Growers, packers and small workshops lose people from dull table work: picking fruit off a belt, sorting it and laying it in trays. They want a six-axis collaborative arm with a two-finger gripper that works beside people without a fence. Dealers install it in a day and also service it, so units must come apart with hand tools. Dust, juice and wet cloths reach every surface. If the power fails, neither the arm nor the load may drop.

The maker buys its control cabinet. It has milling, turning, grinding, sheet metal, welding, assembly and electronics test in house, and suppliers for castings, forgings, plastics, rubber, springs, gears, extrusions and circuit boards.

| Need | Target or limit |
|---|---|
| Volume | 2,000 a year |
| Payload and working radius | 5 kg between the fingers, 900 mm from the shoulder axis |
| Joint speed | at least 150°/s |
| Joint range | ±300°; elbow ±140° |
| Repeatability | ±0.05 mm |
| Mass, ready to bolt down | at most 30 kg |
| Finger opening | at least 85 mm |
| Grip | at least 140 N a finger, kept without power |
| Full finger stroke | within 1.5 s |
| Fingertips beyond the tool face | at most 240 mm |
| Supply | 48 V DC, 150 W in usual work |
| Sealing | IP54 |
| Bench | four M10 on a 160 mm square, within 210 x 210 mm |
| Existing pedestals | four M8 on a 132 mm circle |
| Tool face | ISO 9409-1-50-4-M6 |
| Safety | ISO 10218-1 |
| Works cost, without cabinet | €6,500 |

**Design reasoning**

**What 5 kg asks of each axis**

I split the 900 mm into 427 mm of upper arm, 357 mm of forearm and 116 mm of wrist. The pads lie up to 202 mm beyond the tool face, and that face is 105 mm from the last wrist centre. Pointed straight out, the load is therefore 427 + 357 + √(116² + 307²) = 1,112 mm from the shoulder. The arm's own weight adds about 90 N m there, an estimate from the link masses.

| Axis | Worst standing torque | Drive, rated / peak |
|---|---|---|
| J1 base | none on a level bench | 140 / 204 N m |
| J2 shoulder | 5 x 9.81 x 0.9 + 90 = 134 N m at 900 mm; 145 N m straight out | 140 / 204 N m |
| J3 elbow | 34 + about 29 = 63 N m | 140 / 204 N m |
| J4 | 5 x 9.81 x 0.328 + about 4 = 20 N m | 24 / 54 N m |
| J5 | 5 x 9.81 x 0.307 + about 3 = 18 N m | 24 / 54 N m |
| J6 | 2.5 N m with the load 50 mm off centre | 24 / 54 N m |

**Six drives, two sizes**

| Layout | For | Against |
|---|---|---|
| Motors in the base, belts up the arm | light wrist | belts and wires compete for every turning centre at ±300° |
| A drive fitted to each axis | J3 needs under half of J2's torque | up to six sets of dies, shafts and boards |
| Two sizes, three of each | 6,000 housings of each size a year | J3 is heavier than it need be |

The cost aim settles it: two sizes. Each T-shaped housing holds a complete drive and screws to the next joint or link, so a dealer can change one joint.

**Turning without backlash**

At 900 mm, 0.05 mm is 0.2 arc minutes. A planetary head with 3 arc minutes of play would give 0.8 mm. I choose hollow strain wave gears, size 25 and size 17, with their own crossed roller bearings. The next size below 17 is rated under J4's 20 N m.

- Torque: 2 N m x 101 x about 0.7 = 141 N m in a large joint; 0.35 N m gives 25 N m in a small one.
- Speed: 150°/s is 25 rpm, or 2,525 rpm at a 3,000 rpm motor.
- Brakes close by spring: 2.5 x 101 = 252 N m against 145, and 0.5 x 101 = 50 N m against 20.
- One encoder ring sits on the rotor and one on the output, with the drive board between them.

Contact is sensed from motor current. Joint torque sensors would sense it better, but six of them don't fit the cost aim. Beside people the controller therefore caps tool and elbow at 250 mm/s, the reduced speed of ISO 10218-1, and goes higher only where measured contact forces allow it under ISO/TS 15066. That slows the work: a move of 900 mm takes 3.6 s.

**Wires through the axes**

A tube fixed to each output runs back through the rotor shaft, with a 17 mm bore in large joints and 10 mm in small ones. Wires lie loose in it and in a loop round the axis. A full turn over 360 mm of free length twists them by 1,000° a metre, and over 280 mm by about 1,290°. Slip rings at six axes would cost more and wear. Software limits guard the harness, as there are no hard stops.

**Links and seams**

The upper arm is a waisted tube, 85 mm across and 6 mm thick in the middle. J2's peak stresses it by 204,000 / 27,500 = 7 MPa, where cast A356 bears over 50 MPa in fatigue, so stiffness and casting set the wall.

Every bolted seam is a spigot in a mouth, with an O-ring and radial countersunk screws under a rubber band. At a large seam the twelve M4 screws share 204 / 0.053 = 3,850 N, or 320 N each. An outside flange would be easier to reach, but its screw heads would stand out where people touch the arm.

**A gripper that fits under 240 mm**

Jaws on a straight rail, with 30 mm carriages and 85 mm of opening, need some 145 mm of width at all times. A linkage is about 110 mm wide when shut, and its outer link can leave a spring-held stop, so the fingertip curls round fruit. I take the linkage.

A nut on a Tr8x1.5 screw drives both fingers. At the shut end, 160 N a finger needs 2 x 160 x 62.4 / 20.5 = 975 N at the nut, and 0.75 N m on the greased screw at a friction of 0.14. The thread's 3.8° lead locks itself, as even a friction of 0.10 holds up to 5.7°, so the grip stays without power.

A ready-made gear motor for this torque is 60 mm long or more. A 16.8 mm flat motor with two spur stages of 17 and 56 teeth takes 31 mm. The tips then end at 107 + 63 + 42 = 212 mm; the gear motor would put them at 241 mm before any coupling. The train gives 0.09 x 10.85 x 0.92 = 0.90 N m at peak.

The rods leave the body by open slots, so the nut's room may get wet and drains through them. Bellows cover the screw; a boot, gaskets and a vent protect motor and board.

**What the main pieces are made of**

| Pieces | Material | Process and what it asks |
|---|---|---|
| Joint housings | aluminium A380 | die cast; 1° draft, bores machined |
| Foot, upper arm, elbow, forearm | aluminium A356 | gravity cast, sand cores in the links; joints and seats machined |
| Output flanges | aluminium 7075-T6 | turned; hard anodised rim for the lip seal |
| Rotor shafts | 42CrMo4 | turned, hardened, ground |
| Caps, gripper covers | ABS | injection moulded |
| Seam bands | silicone | compression moulded |
| Bench plate, tool flange, adapter, gripper frame, fingers | aluminium 6061-T6 | sawn, turned or milled, anodised |
| Small gears | 42CrMo4 | hobbed, nitrided |
| Drive nut | phosphor bronze | milled, tapped |
| Gaskets, pads | NBR, NR, foam | die cut |

Strain wave gears, motors, brakes, encoders, bearings, lead screw and connectors are bought. At 2,000 a year, dies pay for housings that come three of a size to an arm; the gripper's frame and links stay milled.

**Foot and tool face**

The foot takes four M8 on the 132 mm circle, so it stands directly on a pedestal. For benches, a 190 mm square plate adapts it to the M10 pattern. An eight-pin M8 socket with 24 V and RS-485 sits on the side of the tool flange.

**Order of building and service**

1. Build each joint on the bench: rotor, front plate, gear and output from below; brake, encoders and board from the cap side. Thread its harness and run it in.
2. Set J2 on J1, then fit the foot below and the links and other joints above. Lead each harness on, plug the tool board before its flange closes, and stretch a band over each seam.
3. Plug the drive boards and close the caps.
4. Build the gripper apart. Screw its adapter to the tool face, then the gripper into the adapter, and plug its cable.

For service, peel off a cap disc and take out three screws to reach a board. Roll back a band to reach a seam's screws. Hex keys undo both. Whether a dealer can install the arm in a day has yet to be timed.

**Check against the brief**

| Target | Verdict |
|---|---|
| 2,000 a year | not shown yet: dies and common joints suit it, but the shop hours an arm takes must be worked out against capacity |
| 5 kg at 900 mm | to be tested: 134 of 140 N m by calculation, but the arm's weight and the gear's efficiency are estimates; J1's bearing to be checked. Straight out at 1,112 mm it needs 145 N m, so steady payload there is about 4.5 kg |
| 150°/s | met by the drives, 2,525 rpm; at 900 mm that is 2.4 m/s, so beside people the cap of 250 mm/s holds a joint to about 16°/s there |
| Range | missed by J2, met by the others: ±360°, elbow ±160°. J2's drive and harness turn ±360° too, but the 427 mm upper arm turns only 162 mm above a bench, and the elbow, 60 mm in radius, would strike it at about ±104°. The controller therefore stops J2 at ±100°, with 28 mm left under the elbow. A foot or pedestal tall enough to clear the bench would itself stop the elbow at about ±160°; is ±100° enough for the buyer? With J5 near ±90° the tall wrist cap or the gripper could meet the forearm, so the controller keeps them 25 mm apart |
| ±0.05 mm | to be tested |
| 30 kg | met, 26.5 kg estimated |
| Opening 85 mm | met, 95 mm |
| Grip 140 N | met by calculation, 160 N at both ends of the stroke |
| No drop without power | arm: met by calculation, 252 N m of brake against 145 and 50 against 20; load: 5 kg needs a pad friction of 49 / (2 x 160) = 0.15, to be tested wet |
| Stroke 1.5 s | met, 16 turns at 900 rpm = 1.07 s, which leaves room for ramps of 0.4 s each |
| Tips 240 mm | met, 212 mm |
| 48 V, 150 W | voltage met; power to be tested |
| IP54 | to be tested |
| Bench, pedestal, tool face | met by the plate and the bolt patterns, but the supply socket's levers and its plug reach past the 210 mm square, above the bench; the buyer has yet to say whether they may |
| ISO 10218-1 | to be tested, contact sensing above all |
| €6,500 | not costed; two joint sizes, common castings and sensing by current serve it, but suppliers' prices and shop costs must be added up before release |

Still open:

- J1's crossed rollers see about 150 N m of tilt at rest and over 200 N m at peak, to be checked against the gear's data sheet.
- The twisting wires need a life test.
- The gripper motor's face must be checked before its plate is cut.
- Contact forces at 250 mm/s must be measured, and may ask for a lower cap.
- The fingers can pinch a hand with 160 N, above the 140 N that ISO/TS 15066 allows there. A limit on grip force while people can reach in must be worked out; the model has none.
- For ±300° at J2 the elbow would have to pass beside a tall pedestal. That layout has to be worked out, and the model below doesn't have it. Nor does it have what is set in the controller: J2's limit of ±100°, the speed cap, and the 25 mm between the forearm and the wrist cap or gripper. It shows J2's full range of drive and harness. I hold back the release until the speed cap and a limit on grip force are proven, the costs are added up, and the buyer has answered on J2's range and the supply socket.

design.py (build123d, millimetres) builds the pieces and their assembly, and ends with product, the parts list, where each made piece names the folder of its shop programs. Its other words: bodies: what moves as one, the first standing still; joins: how the copies of a body hold; joints: a tree, each at 0 in the pose drawn; stops: copies that meet at the end of a range; loops: pins that close a linkage; couples: gears, screws, belts and cables; springs: their two ends; order: each copy with the way it comes from, and how far; show: about six seconds of the product at work; stands: false if it is held, hung or bolted down; mounted: what a wall, door or bench holds; yearly: how many are made in a year; spec: the ratings, loads, sizes and flows of such a product; drives: what moves each axis; tools: tool points with their payload; unit: two parts of one bought reducer or screw; harnesses: wires and cables with their ends, holds and runs, cut to length. Part 1 of 4:

FILE: design.py
"""Six-axis collaborative arm, 5 kg at 900 mm, with a two-finger linkage gripper."""

from functools import cache
from math import acos, asin, atan2, cos, degrees, pi, radians, sin, sqrt, tan
from types import SimpleNamespace

from build123d import *


# ---------------------------------------------------------------- axes and pose
SHOULDER_HEIGHT = 147
UPPER_ARM = 427
FOREARM = 357
WRIST_OFFSET = 141
FLANGE_OFFSET = 105
POSE = (0, 0, 72, -20, 0, 0)  # J1 to J6, from the arm standing straight up
FINGER_ANGLE = 28
RANGES = (360, 360, 160, 360, 360, 360)
JOINT_SPEED = 180
GEAR_RATIO = 101  # 200 teeth held, 202 driven
PAYLOAD = 5

# ---------------------------------------------------------------- fits and fasteners
LEAD_IN, SHAFT_CHAMFER = 0.5, 0.3
PLAY, SPIGOT_PLAY = 0.02, 0.05  # a side, on pilots and bonded seats, and at the seams
PRESS, PIN_PRESS, JOURNAL_PRESS, SEAL_PRESS = 0.025, 0.015, 0.005, 0.1  # a side; the journals are ground to k6
BEARING_BOND = 0.01  # a side: thin outer rings sit in aluminium with retaining compound
CAM_PRESS, SLIP = 0.008, 0.005  # a side: the wave generator on its shaft, and the bearing and encoder hub on the output tube
DIE_STOCK, CAST_STOCK = 0.4, 1.5  # on pressure and on gravity die castings
DRAFT = tan(radians(1))
PITCH = {3: 0.5, 4: 0.7, 5: 0.8, 6: 1, 8: 1.25}
CLEARANCE = {3: 3.4, 4: 4.5, 6: 6.6, 8: 9, 10: 11}
CAP_HEAD, BUTTON_HEAD = {3: 5.5, 4: 7, 8: 13}, {3: 5.7, 4: 7.6, 6: 10.5}
HEX_KEY, LOW_HEAD_KEY = {3: 2.5, 4: 3, 8: 6}, {3: 2, 4: 2.5, 6: 4}
SUNK_HEAD = 2.24  # ISO 10642, in diameters
DOWEL_DEPTH, DRILL_POINT = 7, 118
FOOT_THREAD, ISO_THREAD, FRAME_THREAD, MOTOR_THREAD, COVER_THREAD = 8.5, 8, 7, 4, 8
SUNK = 0.2  # countersunk heads lie this far under the face

# ---------------------------------------------------------------- joints
SEAM_GAP = 0.5
RING_WALL, RING_STRETCH = 1.5, 1.021
RIM_COLLAR, RIM_SEAL, RIM_SEAL_W = 2, 3, 4  # the lip seal stands in the skirt and runs on the flange's hard anodised rim
SPIGOT_NOSE, SEAM_CORD, SEAM_GROOVE, SEAM_GROOVE_W = 3, 1.5, 1.2, 2  # squeezed 20 %
SEAM_STEP, SEAL_RAMP = 0.5, 30  # the O-ring has a smaller bore of its own, so it passes the screw holes and the key slot untouched
RAMP_LENGTH = SEAM_STEP / tan(radians(SEAL_RAMP))
BLEND = 1.6  # fullness of the sweep from barrel to branch
LIP_HEIGHT, LIP_WALL = 2.5, 1.5
GASKET, GASKET_FITTED = 2, 1.3  # soft foam, squeezed 35 %
DISC = 0.5
CAP_EDGE_LAND, CAP_ROOT = 0.4, 0.6
KEY_PIN, KEY_PIN_LENGTH, KEY_PIN_AT, KEY_WAY, KEY_SLOT = 3, 8, 3, 3.2, 5
POT_WALL, GEAR_WALL, REAR_WALL = 3.5, 2, 5
LEAD_SLOT = 10
SPRING_ROOM, SPRING_WIDTH = 2.4, 2.4  # a wave spring under the front bearing holds the rear one on its shoulder
DIAPHRAGM_GAP, DIAPHRAGM_MARGIN = 1, 1  # the front plate clamps only the flexspline's rim, and leaves its diaphragm room to flex
BRAKE_PILOT = 1.5
PILLAR_ANGLES = (30, 150, 270)
BRAKE_SCREW_ANGLES, BOARD_SCREW_ANGLES = ([angle + turn for angle in PILLAR_ANGLES] for turn in (-20, 20))
CARRIER_TOP, BOARD_PILLAR, PILLAR_STUD, PILLAR_WAY = 20.5, 6, 5, 7  # the cap's pillars pass the board without touching it
BOARD, BOARD_DOWEL, BOARD_DOWEL_LENGTH, BOARD_DOWEL_PRESS, BOARD_DOWEL_ANGLES = 1.6, 2, 12, 0.005, (190, 350)
ENCODER_RING, ENCODER_GAP, TRACK_SPACING = 2, 1.4, 3.6  # the gap holds the 0.9 mm reader and 0.5 mm of air
SET_SCREW_AT, RING_HUB, RING_HUB_WALL = 2.5, 5, 4
TUBE_BEARING, TUBE_BUSH, TUBE_BUSH_WALL, TUBE_BUSH_FLANGE = 4, 5, 0.7, 1.2
FLANGE_PILOT = 3
TIE_MOUNT, TIE_MOUNT_BASE, TIE_MOUNT_HEIGHT, TIE_MOUNT_SCREW, TIE_POST = 9, 1.5, 4.5, 7.5, 10
TIE_ANGLE = -90  # from the way to the next board
TUBE_COLLAR, TUBE_GRIND, NOSE_RELIEF, NOSE_HUB_WALL = 1, 0.25, 1.5, 2
HALF_BRIDGES = [(-12.5, -32.5, 1), (-7, -39.75, 1), (7, -39.75, -1)]  # of a large drive: the middle between two drains, and the side of the high switch
BRIDGE_Y, BRIDGE_POST, BRIDGE_FOOT, BRIDGE_GRIP, BRIDGE_THREAD = (-45, -36.3), 28, 42, 4, 7
BRIDGE_SCREW, BRIDGE_CORNER = (17.2, -39), 3.2
BRIDGE_LIP, BRIDGE_LIP_T = [(-19.5, -35.5), (-14, -35.5), (-14, -40), (-5.5, -40), (-5.5, -29.3), (-19.5, -29.3)], 1.6  # reaches in over the board carrier
HEAT_PAD, HEAT_PAD_FITTED = (13, 6, 1.5), 1


def reader_radius(pole_pairs, pole):
    """A nonius reader lies midway between the master track, whose poles must have its own width, and the track inside it."""
    return pole_pairs * pole / pi - TRACK_SPACING / 2


class Joint(SimpleNamespace):
    """One size of joint. Z runs from the output to the cap, X along the branch; they cross at the origin."""

    __hash__ = object.__hash__

    def __init__(j, **sizes):
        super().__init__(**sizes)
        j.seat = j.ring / 2 - j.output
        j.face = j.seat + SEAM_GAP
        j.neck, j.mouth = j.branch - j.ring / 2, j.branch + j.ring / 2
        j.collar_r = j.end_r - RING_WALL
        j.spigot, j.seam_land, j.seam_seal_at = j.ring + SPIGOT_NOSE, j.ring - 2, j.ring + 0.3
        j.seam_seal_r = j.spigot_r - SEAM_STEP
        j.seam_groove_r = j.seam_seal_r - SEAM_GROOVE
        j.slope = tan(radians(j.cap_slant))
        lean = j.slope * tan(radians(j.cap_taper))
        j.rim_r = j.belly_r / (1 + lean)
        j.rim_x = j.rim_r - j.belly_r
        j.rim_low, j.rim_high = j.cap_seam - j.slope * j.belly_r, j.cap_seam + j.slope * (j.rim_x + j.rim_r)
        j.lip_r = j.rim_r - j.cap_wall - CAP_EDGE_LAND
        j.gear_face = j.seat + j.flange
        j.rim_seal_z, j.rim_seal_r = j.face + RIM_COLLAR, j.skirt_r - RIM_SEAL
        j.brim = j.gear_face + j.gear_length
        j.pad = j.brim + j.plate
        j.plate_hub_r, j.relief_r, j.relief_z = j.bearing_r + 3, j.spline_r + DIAPHRAGM_MARGIN, j.brim + DIAPHRAGM_GAP
        j.gear_thread = j.shelf + 2
        j.nose_end = j.gear_face + 1
        j.stub_end = j.gear_face - j.nose_seal_w
        j.tube_shoulder = j.stub_end - NOSE_RELIEF
        j.tube_start, j.nose_hub_r = j.tube_shoulder - j.flange, j.nose_seal_r + NOSE_HUB_WALL
        j.cam_from = j.gear_face + 4
        j.cam_to = j.cam_from + j.cam
        j.front_bearing = j.pad + 2 - j.bearing_w
        j.spring_z = j.front_bearing - SPRING_ROOM
        j.seal_z = j.spring_z - 0.5 - j.seal_w
        j.stack_from = j.pad + 5 + j.end_turns
        j.stack_to = j.stack_from + j.stack
        j.rear_bearing = j.stack_to + j.rear_gap
        j.deck = j.rear_bearing + j.bearing_w + 3
        j.brake_top = j.deck + j.brake
        j.carrier_top = j.deck + CARRIER_TOP
        j.board_z = j.carrier_top + BOARD_PILLAR
        j.board_top = j.board_z + BOARD
        j.motor_ring_z, j.output_ring_z = j.board_z - ENCODER_GAP - ENCODER_RING, j.board_top + ENCODER_GAP
        j.motor_reader_r, j.output_reader_r = reader_radius(*j.motor_poles), reader_radius(*j.output_poles)
        j.ring_round_bearing = j.motor_track[0] > j.tube_bearing_r
        j.hub_z, j.hub_top = j.brake_top + 1, j.motor_ring_z + ENCODER_RING * j.ring_round_bearing
        j.tail_end = j.hub_top - TUBE_BEARING - 0.5
        j.tube_end = j.output_ring_z + ENCODER_RING + RING_HUB
        j.passage_r = j.bearing_r - 2
        j.lead_x = 4.5 - j.stator_r
        j.lead_slot = (j.lead_x - 9, j.lead_x - 3)


LARGE = Joint(
    name="Large", end_r=58.5, belly_r=60, output=72, branch=71, ring=10,
    cap_top=81, cap_seam=46, cap_slant=25, cap_taper=4.5, cap_wall=2.2, cap_edge=4, cap_tuck=0, dish_r=38, dish=2, cap_pillar=25,
    spigot_r=53, spigot_bore_r=45.5, seam_screws=12, screw=4, flange=7, flange_r=55, skirt_r=55.5, shelf=6,
    gear_size=25, gear_r=55, gear_length=36, outer_ring=23, gear_circle_r=51, gear_screws=12, spline_r=42.5, output_circle_r=38.5,
    output_screws=16, cup_r=30.5, cam=11, output_oring=66, brim_oring=90, seam_oring=102,
    plate=5, journal_r=15, bearing_r=21, bearing_w=7, seal_r=18.5, seal_w=4, nose_r=14, flat=13, clip_r=13.3, clip_w=1.5,
    stub_r=12.5, nose_seal_r=16, nose_seal_w=4,
    shaft_bore_r=11, rotor_seat_r=16.5, rotor_r=26, stator_r=42.5, stack=22, end_turns=6, rear_gap=3,
    brake=15, brake_r=36, pillar_r=32.5, carrier_bore_r=29, hub_r=19.5,
    motor_track=(21, 28), motor_poles=(64, 1.28), output_track_r=17.5, output_poles=(32, 1.5),
    tube_r=10.5, tube_seat_r=10, tube_bore_r=8.5, tube_bearing_r=13.5, board_r=49, notch_x=37, notch_w=20, tie_r=29,
    gear_screw_length=35, output_screw_length=16, seam_screw_length=10, rated=140, peak=204,
)
SMALL = Joint(
    name="Small", end_r=42, belly_r=42.5, output=61, branch=55, ring=8,
    cap_top=76, cap_seam=30, cap_slant=30, cap_taper=1.5, cap_wall=2, cap_edge=3, cap_tuck=3, dish_r=28, dish=1.5, cap_pillar=30,
    spigot_r=37.5, spigot_bore_r=32.5, seam_screws=8, screw=3, flange=5, flange_r=40, skirt_r=40.5, shelf=5.5,
    gear_size=17, gear_r=40, gear_length=27, outer_ring=16, gear_circle_r=37, gear_screws=12, spline_r=30, output_circle_r=27,
    output_screws=16, cup_r=21, cam=8, output_oring=45, brim_oring=64, seam_oring=71,
    plate=4, journal_r=10, bearing_r=16, bearing_w=7, seal_r=13, seal_w=4, nose_r=8.5, flat=7.8, clip_r=8.1, clip_w=1,
    stub_r=7.5, nose_seal_r=10.5, nose_seal_w=3,
    shaft_bore_r=6.5, rotor_seat_r=11.25, rotor_r=16, stator_r=25, stack=14, end_turns=4, rear_gap=5,
    brake=13, brake_r=27, pillar_r=23, carrier_bore_r=17, hub_r=13.5,
    motor_track=(8, 15), motor_poles=(32, 1.28), output_track_r=15, output_poles=(32, 1.28),
    tube_r=6.25, tube_seat_r=6, tube_bore_r=5, tube_bearing_r=9, board_r=35.5, notch_x=27.5, notch_w=13, tie_r=18,
    gear_screw_length=25, output_screw_length=10, seam_screw_length=8, rated=24, peak=54,
)
BRIDGE_HEIGHT = LARGE.board_z - LARGE.deck - HEAT_PAD_FITTED
BUTTON_CAP_RISE, BUTTON_R, BUTTON_HEIGHT, BUTTON_HOLE_R = 10, 19, 3, 6

# ---------------------------------------------------------------- foot and table plate
TABLE_PLATE, TABLE_PLATE_T, TABLE_PLATE_CORNER, TABLE_HOLES = 190, 15, 10, 160
FOOT_TOP = SHOULDER_HEIGHT + LARGE.seat
FOOT_R, FOOT_RIM = 74.5, 8
FOOT_FLARE = [(68, 16), (62.5, 30), (59.8, 50)]  # radius, height
FOOT_BORE_R, FOOT_BOSS_ROOT = 54, 2.5
FOOT_CIRCLE_R, FOOT_SEAT, FOOT_POCKET = 66, 11, 17
FOOT_DOWEL, FOOT_DOWEL_R, FOOT_DOWEL_SLOT = 8, 68, 9  # one hole and one slot
FOOT_COVER_R, FOOT_COVER_T, FOOT_COVER_CIRCLE_R = 61.5, 3, 57
FOOT_RECESS, FLAT_SEAL, FLAT_SEAL_FITTED = 4.5, 1, 0.8
FOOT_COVER_Z = FOOT_RECESS - FLAT_SEAL_FITTED - FOOT_COVER_T
SOCKET_Y, SOCKET_Z, SOCKET_BOSS, SOCKET_HOLE_R, SOCKET_SCREWS, SOCKET_FLANGE = 76, 27, 48, 11, 30, (40, 28)  # size 3A bulkhead housing

# ---------------------------------------------------------------- upper arm, elbow and forearm
UPPER_ARM_WAIST = [(42.5, 0), (43.8, 38), (48.3, 76), (54.8, 115)]  # radius, distance from the middle
UPPER_ARM_WALL = 6
FOREARM_WAIST = [(31, 0), (32.4, 38), (36.4, 78)]
FOREARM_WALL = 5
FOREARM_Z = WRIST_OFFSET - LARGE.output - LARGE.branch - SMALL.output - SMALL.branch
ELBOW_NECK, TRIM_RING, FOREARM_SOCKET, FOREARM_PINS = 66, 5, 22, 4
ELBOW_MOUTH = ELBOW_NECK + TRIM_RING
FOREARM_ROOT_R = 40
FOREARM_ROOT = SimpleNamespace(end_r=FOREARM_ROOT_R, collar_r=FOREARM_ROOT_R - RING_WALL, spigot_r=35.5, spigot_bore_r=30.5, spigot=FOREARM_SOCKET - 1, seam_land=0)
ELBOW_ROWS = [(41, 58.5, 2), (19, 57.3, 2.1), (-3, 54.8, 2.4), (-25, 51.6, 2.9), (-48, 47.5, 3.5)]  # height, half width, fullness
ELBOW_BRANCH = [(15, 51, 39), (32, 49.5, 40), (49, 45.3, 40.3), (ELBOW_NECK, FOREARM_ROOT_R, FOREARM_ROOT_R)]  # x, half width, half height
ELBOW_END = FOREARM_Z + ELBOW_ROWS[-1][0]
ELBOW_WALL, ELBOW_EDGE, ELBOW_DISH, ELBOW_DISH_HALF = 5.5, 7, 2, 37

# ---------------------------------------------------------------- tool flange, ISO 9409-1-50-4-M6
ISO_R, ISO_CIRCLE_R, ISO_RECESS_R, ISO_RECESS, ISO_PIN, ISO_STEP = 31.5, 25, 15.75, 6, 6, 7
TOOL_FLOOR, TOOL_SOCKET_Z, TOOL_SOCKET_SEAT, TOOL_SOCKET_FLAT = -91, -83, SMALL.end_r - 0.8, 13
TOOL_SEAM, TOOL_SEAM_DEPTH = (-85.5, -84.5), 0.4
TOOL_PILLAR, TOOL_BOARD_R = 5, 31
TOOL_PILLARS = [(0, 24), (0, -24)]
TOOL_PLUG_REACH, TOOL_PLUG_TAIL, TOOL_PLUG_TURN, TOOL_NUT = 19, 20, 50, 2.5

# ---------------------------------------------------------------- gripper: X across, Y from the flange to the tips, Z to the front
OPENING = 95
ADAPTER, ADAPTER_PILOT, ADAPTER_BAR, ADAPTER_SEAT, ADAPTER_COUNTERBORE = 10, 3, 22, 6, 11
EAR_IN, EAR_OUT, EAR_TOP, EAR_SCREW_Y, EAR_SCREW_Z = 36, 42, 20, 15, 5.5
FRAME_T, NOSE_T, PALM_Y = 36, 24, 138
FRAME_SIDE = [(EAR_IN - 0.05, ADAPTER), (EAR_IN - 0.05, EAR_TOP + 2), (43, 28), (43, 46), (27, 66), (27, 92), (31, 100), (31, 107), (20, 120), (20, PALM_Y)]
NOSE_LINE = [(45, 73), (6, 105)]
COVER_SIDE = [(23, 12), (23, 90), (6, 104)]
COVER_HEIGHT, COVER_WALL, COVER_SCREW, COVER_EAR, COVER_EAR_T = 11, 2, (30, 50), 11, 2.5
COVER_CORNER, COVER_GASKET, COVER_GASKET_W, COVER_FOOT = 4.5, 1.5, 2.5, 1  # the feet stop a cover with its foam squeezed by a third
COVER_Z = FRAME_T / 2 + COVER_FOOT
VENT_AT, VENT, VENT_THREAD, VENT_HEAD, VENT_HEIGHT = (-43, 37), 8, 7, 14, 4
LAMP_AT, LAMP_R = (0, 66), 1.5
NOSE_SCREW = (6.5, 118)  # these close the threads for a sensor bracket
GROMMET_AT, GROMMET_HOLE_R, TOOL_CABLE = (12, 22), 3.5, 4
INNER_PIVOT, OUTER_PIVOT = Vector(15.5, 107), Vector(24.5, 104)
LINK, LINK_W, EYE, CHEEK, LINK_GAP = 63, 10, 8, 4, 0.2  # eyes that stand side by side are narrower than the knuckle
CRANK = Vector(26, 1)  # the lines of the two links cross under the pad at every opening, so a pinch anywhere on it presses the outer link on its stop
INNER_WEB, OUTER_WEB, FORK_CORNER = (38, 50), (17, 46), 4.5
ROD, ROD_W, ROD_T = 49, 9, 8
TANG, TIE_PIN, TIE_PIN_LENGTH = 13.5, Vector(19, (LINK_W + EYE) / 2), 32  # from the knuckle pin along the outer link
SPRING_WIRE, SPRING_PITCH, SPRING_COILS, SPRING_LEG, SPRING_PRELOAD = 0.9, 0.95, 2, 24, 45  # a finger's two give 0.1 N m, or 2.5 times its weight
PIN, BUSH, BUSH_BORE = 4, 5.5, 4.1  # pressing in closes a bush to 4.05
HEEL, TONGUE = (17, -3), 15
TIP_FROM, TIP_TO, TIP_W, TIP_OUT, TIP_SCREW_Y, TIP_SCREW_Z = 6, 42, 20, 5.5, 10.5, 5
HEEL_SLOT, HEEL_SLOT_X = 6, 13
PAD, PAD_CORNER, PAD_FROM = 1.5, 2, 21.5
FINGER_PAD, PALM_PAD = (TIP_TO - PAD_FROM - 1, TIP_W - 1, PAD), (32, 20, 4)
NUT_PIN_X, NUT_W, NUT_H, NUT_T, NUT_FORK_X, NUT_CORNER = 14, 38, 12, 20, 8, 4.5
LEAD_SCREW, LEAD = 8, 1.5
MOTOR_FACE, MOTOR_POCKET, MOTOR_POCKET_CORNER, MOTOR_LEAD, MOTOR_LEAD_HOLE = 20, (50, 32), 6, (-12, 19), 8
MOTOR_R, MOTOR_LENGTH, MOTOR_PILOT_R, MOTOR_PILOT, MOTOR_SHAFT, MOTOR_OUTLET = 16, 16.8, 6.5, 1, 8.7, 2.5
MOTOR_CIRCLE_R, MOTOR_COUNTERBORE, MOTOR_SCREW_SEAT = 11, 6.5, 2
MOTOR_PLATE, PLATE_PLAY, PLATE_AIR_HOLE, PLATE_DOWEL, PLATE_DOWEL_LENGTH, PLATE_DOWEL_DEPTH = 4, 0.3, 4, 3, 8, 4.5
PLATE_SCREWS, PLATE_DOWELS = [(20, -11), (-20, 11)], [(14.5, -11.5), (-12, 11.5)]  # seen along the lead screw; the dowels fit one way only
# Two like spur stages lead from the motor out to a countershaft, and back to the lead screw
MODULE, PRESSURE_ANGLE, BACKLASH, TOOTH_CHAMFER, BROACH_STOCK = 0.4, 20, 0.02, 0.2, 0.05  # each gear is thinned by the backlash
PINION, WHEEL = SimpleNamespace(teeth=17, shift=0.5, width=5), SimpleNamespace(teeth=56, shift=-0.5, width=4)
PINION_SEAT, WHEEL_SEAT = SimpleNamespace(nose_r=2, flat=1.5), SimpleNamespace(nose_r=3, flat=2.4)
GEAR_CENTRES, GEAR_TURN = MODULE * (PINION.teeth + WHEEL.teeth) / 2, 15  # the countershaft lies toward the rear, to leave a corner for the plate's screw
GEAR_GAP, WHEEL_HUB_R = (PINION.width - WHEEL.width) / 2, 4.2
SCREW_BEARING_R, SCREW_BEARING_W = 7.5, 5
COUNTER_JOURNAL_R, COUNTER_SHOULDER_R, COUNTER_RELIEF_R, COUNTER_BEARING_R, COUNTER_BEARING_W, COUNTER_END_PLAY = 2, 2.5, 3.4, 4, 3, 0.3
PLATE_SEAT = MOTOR_FACE + MOTOR_PLATE
COUNTER_WHEEL_Y = PLATE_SEAT + GEAR_GAP
SCREW_WHEEL_Y = COUNTER_WHEEL_Y + PINION.width
SCREW_BEARING_Y = SCREW_WHEEL_Y + WHEEL.width + GEAR_GAP
GEAR_FLOOR = SCREW_BEARING_Y + GEAR_GAP
COUNTER_BEARINGS = (PLATE_SEAT - COUNTER_BEARING_W, GEAR_FLOOR)
AIR_WELL_X, AIR_WELL, AIR_WELL_FLOOR = -19, 9, VENT_AT[1] + 5  # leads from the vent past the gears' grease to the motor's pocket
BOOT_WALL, BOOT_PLUG, BOOT_PRESS = 1, 3, 0.25
MOTOR_RECESS, MOTOR_RECESS_R = MOTOR_FACE - MOTOR_LENGTH - BOOT_WALL - 0.5, MOTOR_R + BOOT_WALL + 0.5
# The rods leave by open slots, so the window is a wet room that drains through them. Its floor walls it off from the board, and two bellows from the screw.
THREAD_FROM, WINDOW_W, WINDOW_TO, WINDOW_FLOOR = SCREW_BEARING_Y + SCREW_BEARING_W, NUT_W + 0.2, 88, NUT_T / 2 + 0.5  # the window's sides guide the nut
BELLOWS_BORE, BELLOWS, BELLOWS_WALL, BELLOWS_FOLDS = 8.6, 14.4, 0.35, 8
BREATHER, BREATHER_Z = 1.5, 5.6  # through the nut, from one bellows to the other
THRUST_R, THRUST_W, THRUST_WEB = 6, 4.5, 5
WEB_FROM = WINDOW_TO + THRUST_W
WEB_TO = WEB_FROM + THRUST_WEB
LOCK_NUT_Y = WEB_TO + THRUST_W
LOCK_THREAD = (LOCK_NUT_Y - 1, LOCK_NUT_Y + 8)
MOTOR_BORES = [(SCREW_BEARING_R + SLIP, THREAD_FROM + 8), (THRUST_R + 0.05, WEB_FROM)]  # radius, floor; the screw's ball bearing floats
PALM_BORES = [(7, LOCK_NUT_Y - 2), (THRUST_R + 0.25, WEB_TO), (3.3, WEB_FROM - 1)]  # the far bearing finds its own centre
ROD_SLOT, ROD_SLOT_W, ROD_SLOT_X = (50, 98), 11, 12
GRIPPER_BOARD_SCREWS, GRIPPER_SPACER = [(14, 43), (9, 91), (-9, 91)], 1
LEAD_RELIEF_AT, LEAD_RELIEF, LEAD_RELIEF_DEPTH, LEAD_RELIEF_CORNER = (-9, 53), (21.5, 13), 2.5, 2.2  # under the pins of the motor's socket
CHEEK_IN = NOSE_T / 2 + LINK_GAP
CHEEK_OUT = CHEEK_IN + CHEEK
TANG_IN = NOSE_T / 2 - CHEEK
ROD_HEAD = 2 * (TANG_IN - LINK_GAP)
PAD_FACE = LINK_W / 2 + PAD

# ---------------------------------------------------------------- the nets on each plug, from pin 1 on
TRUNK = ("+48V", "+48V", "+48V", "SAFE", "CANH", "GND", "GND", "GND", "-", "CANL")
WRIST_TRUNK = ("+48V", "SAFE", "CANH", "GND", "-", "CANL")
WRIST_RAIL = "+48V_WRIST"  # behind the elbow board's fuse
MOTOR_LEADS, BRAKE_LEADS, KEYPAD_LEADS = ("U", "V", "W"), ("SAFE", "BRAKE"), ("+5V", "GND", "KEYS", "LAMP")
MOTOR_PLUG = {LARGE: MOTOR_LEADS[::-1], SMALL: MOTOR_LEADS}
TOOL_PORT = ("RS485_A", "RS485_B", "DI2", "DI1", "+24V", "DO2", "DO1", "GND")
GRIPPER_INLET = ("RS485_A", "RS485_B", "+24V", "GND")
GRIPPER_LEADS = ("+5V", "GND", *MOTOR_LEADS, "HALL_U", "HALL_V", "HALL_W")
# Molex Nano-Fit side-entry headers stand on two pegs: the middle between these, the way that the mouth faces, and the pegs' span
PEG_HOLE = 1.7
DRIVE_PEGS = {LARGE: {"J1": (5.5, 37, 0, 10), "J2": (33, -17.5, 90, 10), "J5": (-18, 33, 180, 5)}, SMALL: {}}
TOOL_PEGS, GRIPPER_PEGS = {"J1": (1.75, -9, 0, 5)}, {"J2": (-9, 49.5, 270, 17.5)}


def finger(angle):
    """The pivots of a finger whose links stand at this angle."""
    swing = lambda v: v.rotate(Axis.Z, -angle)
    knuckle = OUTER_PIVOT + swing(CRANK)
    nut = Vector(NUT_PIN_X, knuckle.Y - sqrt(ROD**2 - (knuckle.X - NUT_PIN_X) ** 2))
    return SimpleNamespace(knuckle=knuckle, nut=nut, inner=INNER_PIVOT + swing(Vector(0, LINK)), outer=OUTER_PIVOT + swing(Vector(0, LINK)))


SHUT_ANGLE, OPEN_ANGLE = (degrees(asin((gap / 2 + PAD_FACE - INNER_PIVOT.X) / LINK)) for gap in (0, OPENING))
FINGER, SHUT, OPEN = finger(FINGER_ANGLE), finger(SHUT_ANGLE), finger(OPEN_ANGLE)
WINDOW_FROM = OPEN.nut.Y - NUT_H / 2
BELLOWS_SEATS = {"Motor bellows": (THREAD_FROM, FINGER.nut.Y - NUT_H / 2), "Palm bellows": (WINDOW_TO, FINGER.nut.Y + NUT_H / 2)}  # fixed, and on the nut

# ================================================================ sketches and features
UP, DOWN = (Align.CENTER, Align.CENTER, Align.MIN), (Align.CENTER, Align.CENTER, Align.MAX)
CUT = Mode.SUBTRACT
FLIP = Rot(180, 0, 0)


def outline(points, plane=Plane.XY, radius=0):
    with BuildSketch(plane) as sketch:
        with BuildLine():
            Polyline(*points, close=True)
        make_face()
        if radius:
            fillet(sketch.vertices(), radius)
    return sketch.sketch


def profile(*points):
    """A section of (radius, z) points, to revolve about Z."""
    return outline(points, Plane.XZ)


def band(inner_r, outer_r, z0, z1):
    return profile((inner_r, z0), (outer_r, z0), (outer_r, z1), (inner_r, z1))


def both_sides(side):
    return [*side, *[(-x, y) for x, y in reversed(side)]]


def spaced(count):
    return [(k + 0.5) * 360 / count for k in range(count)]


def circle_of(radius, angles, z=0):
    return [Rot(0, 0, a) * Pos(radius, 0, z) for a in angles]


def radial(radius, angles, z):
    """Places on a cylinder, with their Z pointing outward."""
    return [place * Rot(0, 90, 0) for place in circle_of(radius, angles, z)]


def along_x(x, z=0):
    return Location(Plane((x, 0, z), (0, 0, 1), (1, 0, 0)))


def seam_screw_places(j):
    """Round a mouth whose end face is z = 0."""
    return radial(j.collar_r - SUNK, spaced(j.seam_screws), -j.ring / 2)


def key_pin_place(j):
    return radial(j.collar_r - SUNK, [0], -KEY_PIN_AT)[0]


def cap_plane(j, lift=0):
    return Plane((j.rim_x, 0, j.cap_seam + j.slope * j.rim_x), (1, 0, j.slope), (-j.slope, 0, 1)).offset(lift)


def tap_drill_depth(d, depth):
    return depth + 3 * PITCH[d]


@cache
def tapped(d, depth):
    """A blind thread below z = 0, with its tapping hole."""
    with BuildPart() as hole:
        Cylinder(d / 2, depth, align=DOWN)
        Cylinder((d - PITCH[d]) / 2, tap_drill_depth(d, depth), align=DOWN)
    return hole.part


@cache
def countersunk(d, depth):
    """The hole for a countersunk screw whose head ends at z = 0."""
    head_r, hole_r = SUNK_HEAD * d / 2, CLEARANCE[d] / 2
    with BuildPart() as hole:
        revolve(profile((0, 1.5 * SUNK), (head_r + 1.5 * SUNK, 1.5 * SUNK), (hole_r, hole_r - head_r), (hole_r, -depth), (0, -depth)), Axis.Z)
    return hole.part


@cache
def mouth_cuts(j):
    """Bore, screw holes and key slot of a mouth whose end face is z = 0."""
    with BuildPart() as cuts:
        revolve(profile((0, 3), (j.end_r, 3), (j.end_r, 0), (j.spigot_r + LEAD_IN, 0), (j.spigot_r, -LEAD_IN), (j.spigot_r, -j.seam_land),
                        (j.seam_seal_r, -j.seam_land - RAMP_LENGTH), (j.seam_seal_r, -j.spigot - 1), (0, -j.spigot - 1)), Axis.Z)
        with Locations(*seam_screw_places(j)):
            add(countersunk(j.screw, 6))
        with Locations((j.collar_r - 2, 0)):
            Box(8, KEY_WAY, KEY_SLOT, align=DOWN)
    return cuts.part


def spigot_side(j):
    """Radius and depth of a spigot's corners, from its shoulder on. One that carries a seal has a stepped nose."""
    r, land = j.spigot_r - SPIGOT_PLAY, j.seam_land - 0.2
    corners = [(r, 0), (r, land), (r - SEAM_STEP, land)] if j.seam_land else [(r, 0)]
    nose_r = corners[-1][0]
    return [*corners, (nose_r, j.spigot - LEAD_IN), (nose_r - LEAD_IN, j.spigot)]


@cache
def spigot_cuts(j):
    """Seal groove, threads and key pin hole of a spigot that hangs below z = 0."""
    with BuildPart() as cuts:
        revolve(band(j.seam_groove_r, j.spigot_r, -j.seam_seal_at - SEAM_GROOVE_W / 2, SEAM_GROOVE_W / 2 - j.seam_seal_at), Axis.Z)
        with Locations(*seam_screw_places(j)):
            Cylinder(j.screw / 2, j.collar_r - j.spigot_bore_r + 0.5, align=DOWN)
        with Locations(key_pin_place(j)):
            Cylinder(KEY_PIN / 2 - PIN_PRESS, j.collar_r - j.spigot_bore_r + 0.5, align=DOWN)
    return cuts.part


def flatted_bore(j, play):
    with BuildSketch() as bore:
        Circle(j.nose_r + play)
        split(bisect_by=Plane.YZ.offset(-j.flat - play))
    return bore.sketch


def rounded_square(half, fullness, z):
    """An outline that is a circle at fullness 2 and nears a square above it."""
    turns = [radians(a) for a in range(180, 540, 15)]
    reach = [half / (abs(cos(t)) ** fullness + abs(sin(t)) ** fullness) ** (1 / fullness) for t in turns]
    with BuildSketch(Plane.XY.offset(z)) as sketch:
        with BuildLine():
            add(Edge.make_spline([(r * cos(t), r * sin(t)) for r, t in zip(reach, turns)], periodic=True, parameters=list(range(len(turns) + 1))))
        make_face()
    return sketch.sketch


# ================================================================ joint housings, caps and rings
@cache
def housing_skin(j):
    """The barrel, swept into its branch by conic patches."""
    foot = lambda u, v: Vector(j.end_r * u, j.end_r * v, j.face - DIE_STOCK)
    rim = lambda u, v: Vector(j.rim_x + j.rim_r * u, j.rim_r * v, j.cap_seam + j.slope * (j.rim_x + j.rim_r * u))
    neck = lambda u, v: Vector(j.neck, j.end_r * v, j.end_r * u)
    knee = lambda u, v, z: foot(u, v) + (rim(u, v) - foot(u, v)) * ((z - foot(u, v).Z) / (rim(u, v).Z - foot(u, v).Z))
    arc = (1, sqrt(0.5), 1)
    blend = [[w, w * BLEND, w] for w in arc]
    faces = []
    for side in (1, -1):
        quarter = [(1, 0), (1, side), (0, side)]
        faces.append(Face.make_bezier_surface([[foot(-u, v), rim(-u, v)] for u, v in quarter], [[w, w] for w in arc]))
        cheek = [Edge.make_line(foot(0, side), rim(0, side))]
        for end, way in ((foot, -1), (rim, 1)):
            faces.append(Face.make_bezier_surface([[end(u, v), knee(u, v, way * u * j.end_r), neck(way * u, v)] for u, v in quarter], blend))
            cheek.append(Edge.make_bezier(end(0, side), knee(0, side, 0), neck(0, side), weights=blend[0]))
        faces.append(Face(Wire(cheek)))
    for end in (foot, rim, neck):
        faces.append(Face(Wire([Edge.make_bezier(end(u, 0), end(u, v), end(0, v), weights=list(arc)) for u, v in ((1, 1), (-1, 1), (-1, -1), (1, -1))])))
    return Solid(Shell(faces))


@cache
def gear_core(j):
    """The cast room for gear, stator and rear bearing."""
    ceiling = j.deck - REAR_WALL
    hub_r, hub_z = j.bearing_r + 2.5, j.rear_bearing + 0.5
    steps = [(j.gear_r - DIE_STOCK, j.face - 2, j.pad - DIE_STOCK), (j.stator_r - DIE_STOCK, j.pad - DIE_STOCK, j.stack_to - DIE_STOCK), (j.stator_r - 2, j.stack_to - DIE_STOCK, ceiling)]
    wall = [p for r, z0, z1 in steps for p in ((r, z0), (r - DRAFT * max(z1 - z0, 20), z1))]
    seat_z = j.rear_bearing + j.bearing_w - DIE_STOCK
    with BuildPart() as core:
        revolve(profile((0, j.face - 2), *wall, (hub_r + 0.5, ceiling), (hub_r, hub_z), (j.bearing_r - DIE_STOCK, hub_z), (j.bearing_r - 0.8, seat_z),
                        (j.bearing_r - 2.5, seat_z), (j.bearing_r - 2.9, j.deck + DIE_STOCK), (0, j.deck + DIE_STOCK)), Axis.Z)
    return core.part


@cache
def cap_bore(j):
    floor, top = j.pad + j.shelf, j.rim_high + 2 * LIP_HEIGHT
    top_r = j.lip_r - LIP_WALL
    with BuildPart() as bore:
        with Locations((j.rim_x, 0, floor)):
            Cone(top_r - (top - floor) * tan(radians(1)), top_r, top - floor, align=UP, rotation=(0, 0, 180))
    return bore.part


@cache
def motor_pot(j):
    floor, top = j.pad + j.shelf, j.deck + DIE_STOCK
    with BuildPart() as pot:
        with Locations((0, 0, floor)):
            Cone(j.stator_r + POT_WALL, j.stator_r + POT_WALL - (top - floor) * DRAFT, top - floor, align=UP)
        fillet(pot.edges().sort_by(Axis.Z)[-1], 2)
    return pot.part


@cache
def branch_core(j):
    """The cast way from the mouth to the room round the motor."""
    length = j.mouth - 12
    with BuildPart() as core:
        with Locations(along_x(j.mouth + 2)):
            Cone(j.seam_seal_r - 0.25 - 0.75 * length * DRAFT, j.seam_seal_r - 0.25, length, align=DOWN)
        with Locations((0, 0, j.pad + j.shelf)):
            Cylinder(j.gear_r + GEAR_WALL, j.output, align=DOWN, mode=CUT, rotation=(0, 0, 180))
    return core.part


@cache
def cap_lip(j):
    with BuildPart() as lip:
        with Locations((j.rim_x, 0, 0)):
            Cylinder(j.lip_r, j.cap_top, align=UP)
        split(bisect_by=cap_plane(j))
        split(bisect_by=cap_plane(j, LIP_HEIGHT), keep=Keep.BOTTOM)
    return lip.part


def housing_bores(j):
    """Radius and floor of the skirt, gear, stator, bearing and shaft bores."""
    return [(j.skirt_r, j.rim_seal_z + RIM_SEAL_W), (j.gear_r, j.pad), (j.stator_r, j.stack_to),
            (j.bearing_r, j.rear_bearing + j.bearing_w), (j.passage_r, j.deck + 1.5)]


def housing_lead_ins(j):
    return [(j.skirt_r, j.face), (j.stator_r, j.pad), (j.bearing_r, j.rear_bearing + 0.5)]


BRIDGE_PLACE = Pos(0, 0, LARGE.deck)
BRIDGE_HOLES = [Pos(x, y) for x, y in both_sides([BRIDGE_SCREW])]
BRIDGE_SCREW_PLACES = [BRIDGE_PLACE * place for place in BRIDGE_HOLES]


def make_housing(j):
    with BuildPart() as housing:
        add([housing_skin(j), cap_lip(j)])
        with Locations(along_x(j.neck)):
            Cylinder(j.collar_r, j.ring, align=UP)
        add(cap_bore(j), mode=CUT)
        add(branch_core(j), mode=CUT)
        add(motor_pot(j))
        add(gear_core(j), mode=CUT)
        split(bisect_by=Plane.XY.offset(j.face))
        for radius, floor in housing_bores(j):
            revolve(band(0, radius, j.face - 1, floor), Axis.Z, mode=CUT)
        for radius, z in housing_lead_ins(j):
            revolve(profile((0, z), (radius + LEAD_IN, z), (radius, z + LEAD_IN), (0, z + LEAD_IN)), Axis.Z, mode=CUT)
        revolve(band(0, j.stator_r + POT_WALL, j.deck, j.deck + 2), Axis.Z, mode=CUT)
        with Locations(*circle_of(j.gear_circle_r, spaced(j.gear_screws), j.pad)):
            add(tapped(j.screw, j.gear_thread), rotation=(180, 0, 0), mode=CUT)
            drill_r = (j.screw - PITCH[j.screw]) / 2
            with Locations((0, 0, tap_drill_depth(j.screw, j.gear_thread))):
                Cone(drill_r, 0, drill_r / tan(radians(DRILL_POINT / 2)), align=UP, mode=CUT)
        with Locations(*circle_of(j.pillar_r, BRAKE_SCREW_ANGLES, j.deck)):
            add(tapped(3, REAR_WALL + 1), mode=CUT)
        if j is LARGE:
            with Locations(*BRIDGE_SCREW_PLACES):
                add(tapped(3, BRIDGE_THREAD), mode=CUT)
        with BuildSketch(Plane.XY.offset(j.deck + 1)):  # the motor leads pass out under the brake
            SlotCenterPoint((sum(j.lead_slot) / 2, 0), (j.lead_slot[1], 0), LEAD_SLOT)
        extrude(amount=-REAR_WALL - 2, mode=CUT)
        with Locations(along_x(j.mouth)):
            add(mouth_cuts(j), mode=CUT)
    return housing.part


def cap_sizes(j, button):
    """Top, depth of the dish, edge radius and tuck of a cap."""
    return (j.cap_top + BUTTON_CAP_RISE, DISC + 0.1, j.cap_wall + 0.3, 0) if button else (j.cap_top, j.dish, j.cap_edge, j.cap_tuck)


def cap_screw_places(j, button=False):
    top, dish, _, _ = cap_sizes(j, button)
    return circle_of(j.pillar_r, PILLAR_ANGLES, top - dish - SUNK)


@cache
def cap_body(j, button, inset):
    """The outside of a cap before its rim is cut, or with an inset its inside."""
    top, dish, edge, tuck = cap_sizes(j, button)
    side = lambda z: (j.belly_r - inset - (z - j.rim_low) * tan(radians(j.cap_taper)), z)
    low, bend, top = j.rim_low - 3, j.rim_high + LIP_HEIGHT + 1, top - inset
    corner, dish_r = (side(top)[0] - tuck, top), j.dish_r + inset / 2
    with BuildPart() as body:
        with BuildSketch(Plane.XZ) as section:
            with BuildLine():
                Polyline(corner, (dish_r + dish, top), (dish_r, top - dish), (0, top - dish), (0, low), side(low))
                wall = Line(side(low), side(bend) if tuck else corner)
                if tuck:
                    TangentArc(side(bend), corner, tangent=wall % 1)
            make_face()
            fillet(section.vertices().filter_by_position(Axis.X, dish_r - 0.1, dish_r + dish + 0.1), CAP_ROOT)
            fillet(section.vertices().sort_by_distance(corner)[0], edge - inset)
        revolve(axis=Axis.Z)
    return body.part


def cap_pads(j, button):
    """The pads under the dish that sit on the pillars."""
    top, dish, _, _ = cap_sizes(j, button)
    seat = j.carrier_top + j.cap_pillar + BUTTON_CAP_RISE * button
    root = top - dish - j.cap_wall
    with BuildPart() as pads:
        with Locations(*circle_of(j.pillar_r, PILLAR_ANGLES, root)):
            Cone(3.6, 4.1, root - seat, align=DOWN)
            Cylinder(4.8, j.cap_wall / 2, align=UP)
        fillet(pads.edges().filter_by(GeomType.CIRCLE).group_by(SortBy.RADIUS)[1], CAP_ROOT)
    return pads.part


def cap_holes(j, button):
    top, dish, _, _ = cap_sizes(j, button)
    seat = j.carrier_top + j.cap_pillar + BUTTON_CAP_RISE * button
    with BuildPart() as holes:
        with Locations(*cap_screw_places(j, button)):
            add(countersunk(3, top - dish - SUNK - seat))
        if button:
            with Locations((0, 0, top - dish)):
                Cone(BUTTON_HOLE_R, BUTTON_HOLE_R + 0.1, j.cap_wall, align=DOWN)
    return holes.part


def make_cap(j, button=False):
    with BuildPart() as cap:
        add(cap_body(j, button, 0))
        add(cap_body(j, button, j.cap_wall), mode=CUT)
        split(bisect_by=cap_plane(j, GASKET_FITTED))
        add(cap_pads(j, button))
        add(cap_holes(j, button), mode=CUT)  # screws under the disc
    return cap.part


def make_cap_disc(j, button=False):
    with BuildPart() as disc:
        Cylinder(j.dish_r - 0.3, DISC, align=UP)
        if button:
            Hole(BUTTON_R + 0.3)
    return disc.part


def gasket_ellipses(j):
    return [(radius / cos(radians(j.cap_slant)), radius) for radius in (j.rim_r - 0.4, j.lip_r + 0.5)]


def make_cap_gasket(j):
    with BuildPart() as gasket:
        with BuildSketch():
            for halves, mode in zip(gasket_ellipses(j), (Mode.ADD, CUT)):
                Ellipse(*halves, mode=mode)
        extrude(amount=GASKET)
    return gasket.part


def make_seam_ring(j, width):
    """A rubber band that hugs a collar and hides its screws."""
    with BuildPart() as ring:
        revolve(band(j.collar_r / RING_STRETCH, j.end_r + 0.3, -width, 0), Axis.Z)
    return ring.part


# ================================================================ turned pieces of a joint
def tie_mount_place(j):
    return circle_of(j.tie_r, [TIE_ANGLE], j.seat)[0] * FLIP


def tie_post_place(j):
    """The upper tie mount stands on a post that takes the place of the first board screw."""
    return circle_of(j.pillar_r - TIE_MOUNT_SCREW, BOARD_SCREW_ANGLES, j.board_top + TIE_POST)[0] * Rot(0, 0, -90)


def make_output_flange(j):
    top, collar = j.gear_face + FLANGE_PILOT, j.seat + RIM_COLLAR
    spigot = [(r, j.seat - depth) for r, depth in reversed(spigot_side(j))]
    seal_seat = [(j.nose_seal_r + 0.3, j.gear_face), (j.nose_seal_r, j.gear_face - LEAD_IN), (j.nose_seal_r, j.stub_end),
                 (j.stub_r + 1, j.stub_end), (j.stub_r + 1, j.tube_shoulder)]
    hub = [(j.tube_seat_r, j.tube_shoulder), (j.tube_seat_r, j.tube_start), (j.nose_hub_r, j.tube_start), (j.nose_hub_r, j.seat)]
    with BuildPart() as flange:
        revolve(profile(*seal_seat, *hub, (j.spigot_bore_r, j.seat), (j.spigot_bore_r, j.seat - j.spigot), *spigot,
                        (j.flange_r, j.seat), (j.flange_r, collar), (j.rim_seal_r, collar), (j.rim_seal_r, top - RAMP_LENGTH), (j.rim_seal_r - SEAM_STEP, top),
                        (j.spline_r + LEAD_IN, top), (j.spline_r, top - LEAD_IN), (j.spline_r, j.gear_face)), Axis.Z)
        with Locations(tie_mount_place(j) * Pos(0, TIE_MOUNT_SCREW)):
            Cylinder(1.5, j.flange, align=DOWN, mode=CUT)
        with Locations(*circle_of(j.output_circle_r, spaced(j.output_screws), j.seat)):
            Cylinder(CLEARANCE[j.screw] / 2, j.flange, align=UP, mode=CUT)
        with Locations((0, 0, j.seat)):
            add(spigot_cuts(j), mode=CUT)
    return flange.part


def make_front_plate(j):
    top, hub_r, hub_end, spigot = j.pad + 3, j.plate_hub_r, j.seal_z - 1.5, j.stator_r - PLAY
    with BuildPart() as plate:
        revolve(profile((j.seal_r - 2, hub_end), (hub_r - LEAD_IN, hub_end), (hub_r, hub_end + LEAD_IN), (hub_r, j.brim), (j.gear_r - 0.3, j.brim),
                        (j.gear_r - 0.3, j.pad), (spigot, j.pad), (spigot, top - LEAD_IN), (spigot - LEAD_IN, top), (j.bearing_r + LEAD_IN, top),
                        (j.bearing_r, top - LEAD_IN), (j.bearing_r, j.spring_z), (j.seal_r + 0.3, j.spring_z), (j.seal_r, j.spring_z - LEAD_IN),
                        (j.seal_r, j.seal_z), (j.seal_r - 2, j.seal_z)), Axis.Z)
        revolve(band(hub_r, j.relief_r, j.brim, j.relief_z), Axis.Z, mode=CUT)
        with Locations(*circle_of(j.gear_circle_r, spaced(j.gear_screws))):
            Hole(CLEARANCE[j.screw] / 2)
    return plate.part


def shaft_steps(j):
    """Radius, start and end of the seal track, cam seat, front journal, shoulder, collar, rotor seat, rear journal and brake seat."""
    shoulder, tail = j.front_bearing + j.bearing_w, j.deck + 2
    return [(j.stub_r, j.stub_end, j.nose_end),
            (j.nose_r, j.nose_end, j.cam_to), (j.journal_r + JOURNAL_PRESS, j.cam_to, shoulder), (j.rotor_seat_r, shoulder, j.stack_from - 2),
            (j.rotor_seat_r + 1, j.stack_from - 2, j.stack_from), (j.rotor_seat_r, j.stack_from, j.rear_bearing),
            (j.journal_r + JOURNAL_PRESS, j.rear_bearing, tail), (j.nose_r, tail, j.tail_end)]

def make_rotor_shaft(j):
    steps = shaft_steps(j)
    entries = [(r, z0) for r, z0, _ in steps[:3]] + [(r, z1) for r, _, z1 in steps[5:]]
    with BuildPart() as shaft:
        revolve(profile((j.shaft_bore_r, j.stub_end), *[p for r, z0, z1 in steps for p in ((r, z0), (r, z1))], (j.shaft_bore_r, j.tail_end)), Axis.Z)
        chamfer([shaft.edges().filter_by(GeomType.CIRCLE).sort_by_distance((0, r, z))[0] for r, z in entries], SHAFT_CHAMFER)
        revolve(band(j.clip_r, j.nose_r + 1, j.cam_from - j.clip_w - 0.1, j.cam_from), Axis.Z, mode=CUT)
        for _, z0, z1 in (steps[1], steps[-1]):  # flats drive the cam and the brake
            with Locations((-j.flat - 1, 0, z0)):
                Box(2, 2 * j.nose_r, z1 - z0, align=UP, mode=CUT)
    return shaft.part


def tube_steps(j):
    """Radius, start and end of the press seat, the collar, the length inside the rotor shaft, and the seat of bearing and encoder."""
    collar = j.tube_shoulder + TUBE_COLLAR
    return [(j.tube_seat_r + PRESS, j.tube_start, j.tube_shoulder), (j.tube_r, j.tube_shoulder, collar),
            (j.tube_r - TUBE_GRIND - SLIP, collar, j.tail_end), (j.tube_seat_r - SLIP, j.tail_end, j.tube_end)]


def make_output_tube(j):
    """Shields the wires, and carries the output angle back to the board."""
    with BuildPart() as tube:
        for radius, z0, z1 in tube_steps(j):
            revolve(band(j.tube_bore_r, radius, z0, z1), Axis.Z)
        rims = tube.edges().filter_by(GeomType.CIRCLE).group_by(Axis.Z)
        chamfer(rims[0] + rims[-1], SHAFT_CHAMFER)
    return tube.part


def make_encoder_hub(j):
    """A ring that is wider than the tube bearing is centred by its bore; a smaller one lies over the bearing, in a rim."""
    (track_in, track_out), floor = j.motor_track, j.motor_ring_z
    bore, seat_r, rim_r = j.nose_r + PLAY / 2, j.tube_bearing_r + BEARING_BOND, track_out + 1.2
    if j.ring_round_bearing:
        ring_seat = [(track_out, floor - 2), (track_out, floor), (track_in - PLAY, floor), (track_in - PLAY, j.hub_top - 0.3), (track_in - PLAY - 0.3, j.hub_top)]
    else:
        ring_seat = [(rim_r, floor - 2), (rim_r, floor + 1.5), (track_out + PLAY + 0.3, floor + 1.5), (track_out + PLAY, floor + 1.2), (track_out + PLAY, floor)]
    with BuildPart() as hub:
        revolve(profile((bore + 0.3, j.hub_z), (j.hub_r, j.hub_z), (j.hub_r, floor - 2), *ring_seat,
                        (seat_r + 0.3, j.hub_top), (seat_r, j.hub_top - 0.3), (seat_r, j.hub_top - TUBE_BEARING), (seat_r - 0.4, j.hub_top - TUBE_BEARING),
                        (seat_r - 0.4, j.tail_end), (bore, j.tail_end), (bore, j.hub_z + 0.3)), Axis.Z)
        with Locations(*radial(j.flat, [180], j.hub_z + SET_SCREW_AT)):
            Cylinder(1.5, 8, align=UP, mode=CUT)
    return hub.part


def make_board_carrier(j):
    """Sits on the brake's pilot. It holds the board and its readers true to the shaft, and takes the cap's loads past them."""
    bore_r, low, top = j.carrier_bore_r, j.brake_top, j.carrier_top
    with BuildPart() as carrier:
        revolve(profile((bore_r + LEAD_IN, low), (j.brake_r, low), (j.brake_r, top), (bore_r, top), (bore_r, low + LEAD_IN)), Axis.Z)
        for radius, angles in ((CLEARANCE[3] / 2, BRAKE_SCREW_ANGLES), (1.5, [*PILLAR_ANGLES, *BOARD_SCREW_ANGLES]), (BOARD_DOWEL / 2 - BOARD_DOWEL_PRESS, BOARD_DOWEL_ANGLES)):
            with Locations(*circle_of(j.pillar_r, angles, top)):
                Hole(radius)
    return carrier.part


def peg_holes(sockets):
    return [Pos(x, y) * Rot(0, 0, turn) * Pos(0, side * span / 2) for x, y, turn, span in sockets.values() for side in (1, -1)]


def make_drive_board(j):
    with BuildPart() as board:
        with BuildSketch():
            Circle(j.board_r)
            Circle(j.tube_seat_r + 0.5, mode=CUT)
            with GridLocations(3 * j.notch_x, 0, 2, 1):  # ways for the arm's wires, and for the motor and brake leads
                RectangleRounded(j.notch_x, j.notch_w, 2, mode=CUT)
            for radius, angles in ((1.6, BOARD_SCREW_ANGLES), (PILLAR_WAY / 2, PILLAR_ANGLES), (BOARD_DOWEL / 2 + 0.025, BOARD_DOWEL_ANGLES)):
                with Locations(*circle_of(j.pillar_r, angles)):
                    Circle(radius, mode=CUT)
            for peg in peg_holes(DRIVE_PEGS[j]):
                with Locations(peg):
                    Circle(PEG_HOLE / 2, mode=CUT)
        extrude(amount=BOARD)
    return board.part


def make_heat_bridge():
    """Stands on the housing's deck under all six transistors of a large drive, and leads their heat into the housing. The joint's axis is its Z."""
    with BuildPart() as bridge:
        for width, height in ((BRIDGE_FOOT, BRIDGE_GRIP), (BRIDGE_POST, BRIDGE_HEIGHT)):
            with BuildSketch():
                with Locations((0, sum(BRIDGE_Y) / 2)):
                    Rectangle(width, BRIDGE_Y[1] - BRIDGE_Y[0])
            extrude(amount=height)
        with BuildSketch(Plane.XY.offset(BRIDGE_HEIGHT)) as lip:
            Polygon(*BRIDGE_LIP, align=None)
            fillet(lip.vertices().sort_by_distance(BRIDGE_LIP[1])[0], BRIDGE_CORNER)
        extrude(amount=-BRIDGE_HEIGHT)
        with Locations((0, BRIDGE_Y[1])):
            Box(BRIDGE_FOOT, BRIDGE_FOOT, BRIDGE_HEIGHT - BRIDGE_LIP_T, align=(Align.CENTER, Align.MIN, Align.MIN), mode=CUT)
        fillet(bridge.edges().filter_by(Axis.Z).sort_by_distance((*BRIDGE_LIP[3], BRIDGE_HEIGHT))[0], BRIDGE_CORNER)
        with Locations(*BRIDGE_HOLES):
            Hole(CLEARANCE[3] / 2)
    return bridge.part


# ================================================================ bought units of a joint
def oring_groove(bore, cord, z0, z1):
    return band(bore / 2 - 0.2 * cord, bore / 2 + 1.2 * cord, z0, z1)


def make_flexspline(j):
    """Hat-type flexspline with the outer ring of the crossed roller bearing."""
    low, outer = j.brim - j.outer_ring, j.gear_r - PLAY
    with BuildPart() as part:
        revolve(profile((j.cup_r, j.gear_face + 2), (j.cup_r + 0.5, j.gear_face + 2), (j.cup_r + 0.5, j.brim - 2), (j.spline_r + 0.3, j.brim - 2),
                        (j.spline_r + 0.3, low), (outer, low), (outer, j.brim - LEAD_IN), (outer - LEAD_IN, j.brim), (j.cup_r, j.brim)), Axis.Z)
        revolve(oring_groove(j.brim_oring, 1, j.brim - 0.8, j.brim), Axis.Z, mode=CUT)
        with Locations(*circle_of(j.gear_circle_r, spaced(j.gear_screws))):
            Hole(CLEARANCE[j.screw] / 2)
    return part.part


def make_circular_spline(j):
    """Rigid ring with the inner ring of the crossed roller bearing."""
    with BuildPart() as part:
        revolve(band(j.cup_r + 0.7, j.spline_r - PLAY, j.gear_face, j.brim - 2.5), Axis.Z)
        revolve(oring_groove(j.output_oring, 1, j.gear_face, j.gear_face + 0.8), Axis.Z, mode=CUT)
        with Locations(*circle_of(j.output_circle_r, spaced(j.output_screws), j.gear_face)):
            Cylinder(j.screw / 2, 3 * j.screw, align=UP, mode=CUT)
    return part.part


def make_wave_generator(j):
    with BuildPart() as part:
        revolve(band(0, j.cup_r - 0.1, j.cam_from, j.cam_to), Axis.Z)
        extrude(flatted_bore(j, -CAM_PRESS), amount=-j.output, mode=CUT)
    return part.part


def make_stator(j):
    with BuildPart() as part:
        revolve(band(j.rotor_r + 0.5, j.stator_r - PLAY, j.stack_from, j.stack_to), Axis.Z)
        revolve(band(j.rotor_r + 1.5, j.stator_r - 2.8, j.stack_from - j.end_turns, j.stack_to + j.end_turns), Axis.Z)
    return part.part


def make_rotor(j):
    return make_ring(j.rotor_seat_r + PLAY, j.rotor_r, j.stack)


def make_brake_body(j):
    """Coil, springs, armature and counter plate, with a pilot on each face."""
    bore_r, low, high = j.nose_r + 3.5, j.deck - BRAKE_PILOT, j.brake_top + BRAKE_PILOT
    with BuildPart() as part:
        revolve(band(bore_r, j.brake_r, j.deck, j.brake_top), Axis.Z)
        revolve(band(bore_r, j.passage_r - PLAY, low, j.deck), Axis.Z)
        chamfer(part.edges().group_by(Axis.Z)[0].sort_by(SortBy.RADIUS)[-1], LEAD_IN)
        revolve(band(j.carrier_bore_r - 2, j.carrier_bore_r - PLAY, j.brake_top, high), Axis.Z)
        revolve(band(0, j.pillar_r - 3.5, j.deck + 1.9, j.deck + 4.6), Axis.Z, mode=CUT)
        with Locations(*circle_of(j.pillar_r, BRAKE_SCREW_ANGLES, j.brake_top)):
            Hole(CLEARANCE[3] / 2)
    return part.part


def make_brake_disc(j):
    with BuildPart() as part:
        revolve(band(0, j.nose_r + 3, j.deck + 2, j.hub_z), Axis.Z)
        revolve(band(0, j.pillar_r - 4, j.deck + 2, j.deck + 4.5), Axis.Z)
        extrude(flatted_bore(j, PLAY / 2), amount=j.cap_top, mode=CUT)
    return part.part


def ring_screw_place(j):
    return radial(j.tube_seat_r + RING_HUB_WALL - SLIP, [180], j.tube_end - SET_SCREW_AT)[0]


def make_output_encoder_ring(j):
    """Its tracks face the board. It is set on a feeler over its reader, and comes off again for service."""
    with BuildPart() as part:
        revolve(band(j.tube_seat_r, j.output_track_r, j.output_ring_z, j.output_ring_z + ENCODER_RING), Axis.Z)
        revolve(band(j.tube_seat_r, j.tube_seat_r + RING_HUB_WALL, j.output_ring_z, j.tube_end), Axis.Z)
        with Locations(ring_screw_place(j)):
            Cylinder(1.5, 2.5 * RING_HUB_WALL, mode=CUT)
    return part.part


def make_tube_bush(j):
    """Lines a mouth of the output tube, whose end is z = 0."""
    bore_r = j.tube_bore_r - TUBE_BUSH_WALL
    with BuildPart() as bush:
        revolve(band(bore_r, j.tube_bore_r + PRESS, -TUBE_BUSH, 0), Axis.Z)
        revolve(band(bore_r, j.tube_seat_r - 0.1, 0, TUBE_BUSH_FLANGE), Axis.Z)
        fillet(bush.edges().group_by(Axis.Z)[-1].sort_by(SortBy.RADIUS)[0], TUBE_BUSH_FLANGE)
    return bush.part


# ================================================================ foot
def make_table_plate():
    with BuildPart() as plate:
        with BuildSketch():
            RectangleRounded(TABLE_PLATE, TABLE_PLATE, TABLE_PLATE_CORNER)
        extrude(amount=-TABLE_PLATE_T)
        with GridLocations(TABLE_HOLES, TABLE_HOLES, 2, 2):
            Hole(CLEARANCE[10] / 2)
        with Locations(*circle_of(FOOT_CIRCLE_R, spaced(4))):
            Hole(4)
        with Locations(*circle_of(FOOT_DOWEL_R, (0, 180))):
            Hole(FOOT_DOWEL / 2 - PIN_PRESS)
    return plate.part


@cache
def foot_room():
    with BuildPart() as room:
        with Locations((0, 0, -CAST_STOCK)):
            Cone(FOOT_BORE_R, LARGE.spigot_r - 2, FOOT_TOP + 2 * CAST_STOCK, align=UP)
    return room.part


def foot_pockets():
    with BuildSketch(Plane.XY.offset(FOOT_SEAT)) as pockets:
        with Locations(*circle_of(FOOT_CIRCLE_R + 11.2, spaced(4))):
            SlotCenterToCenter(20, FOOT_POCKET)
    return pockets.sketch
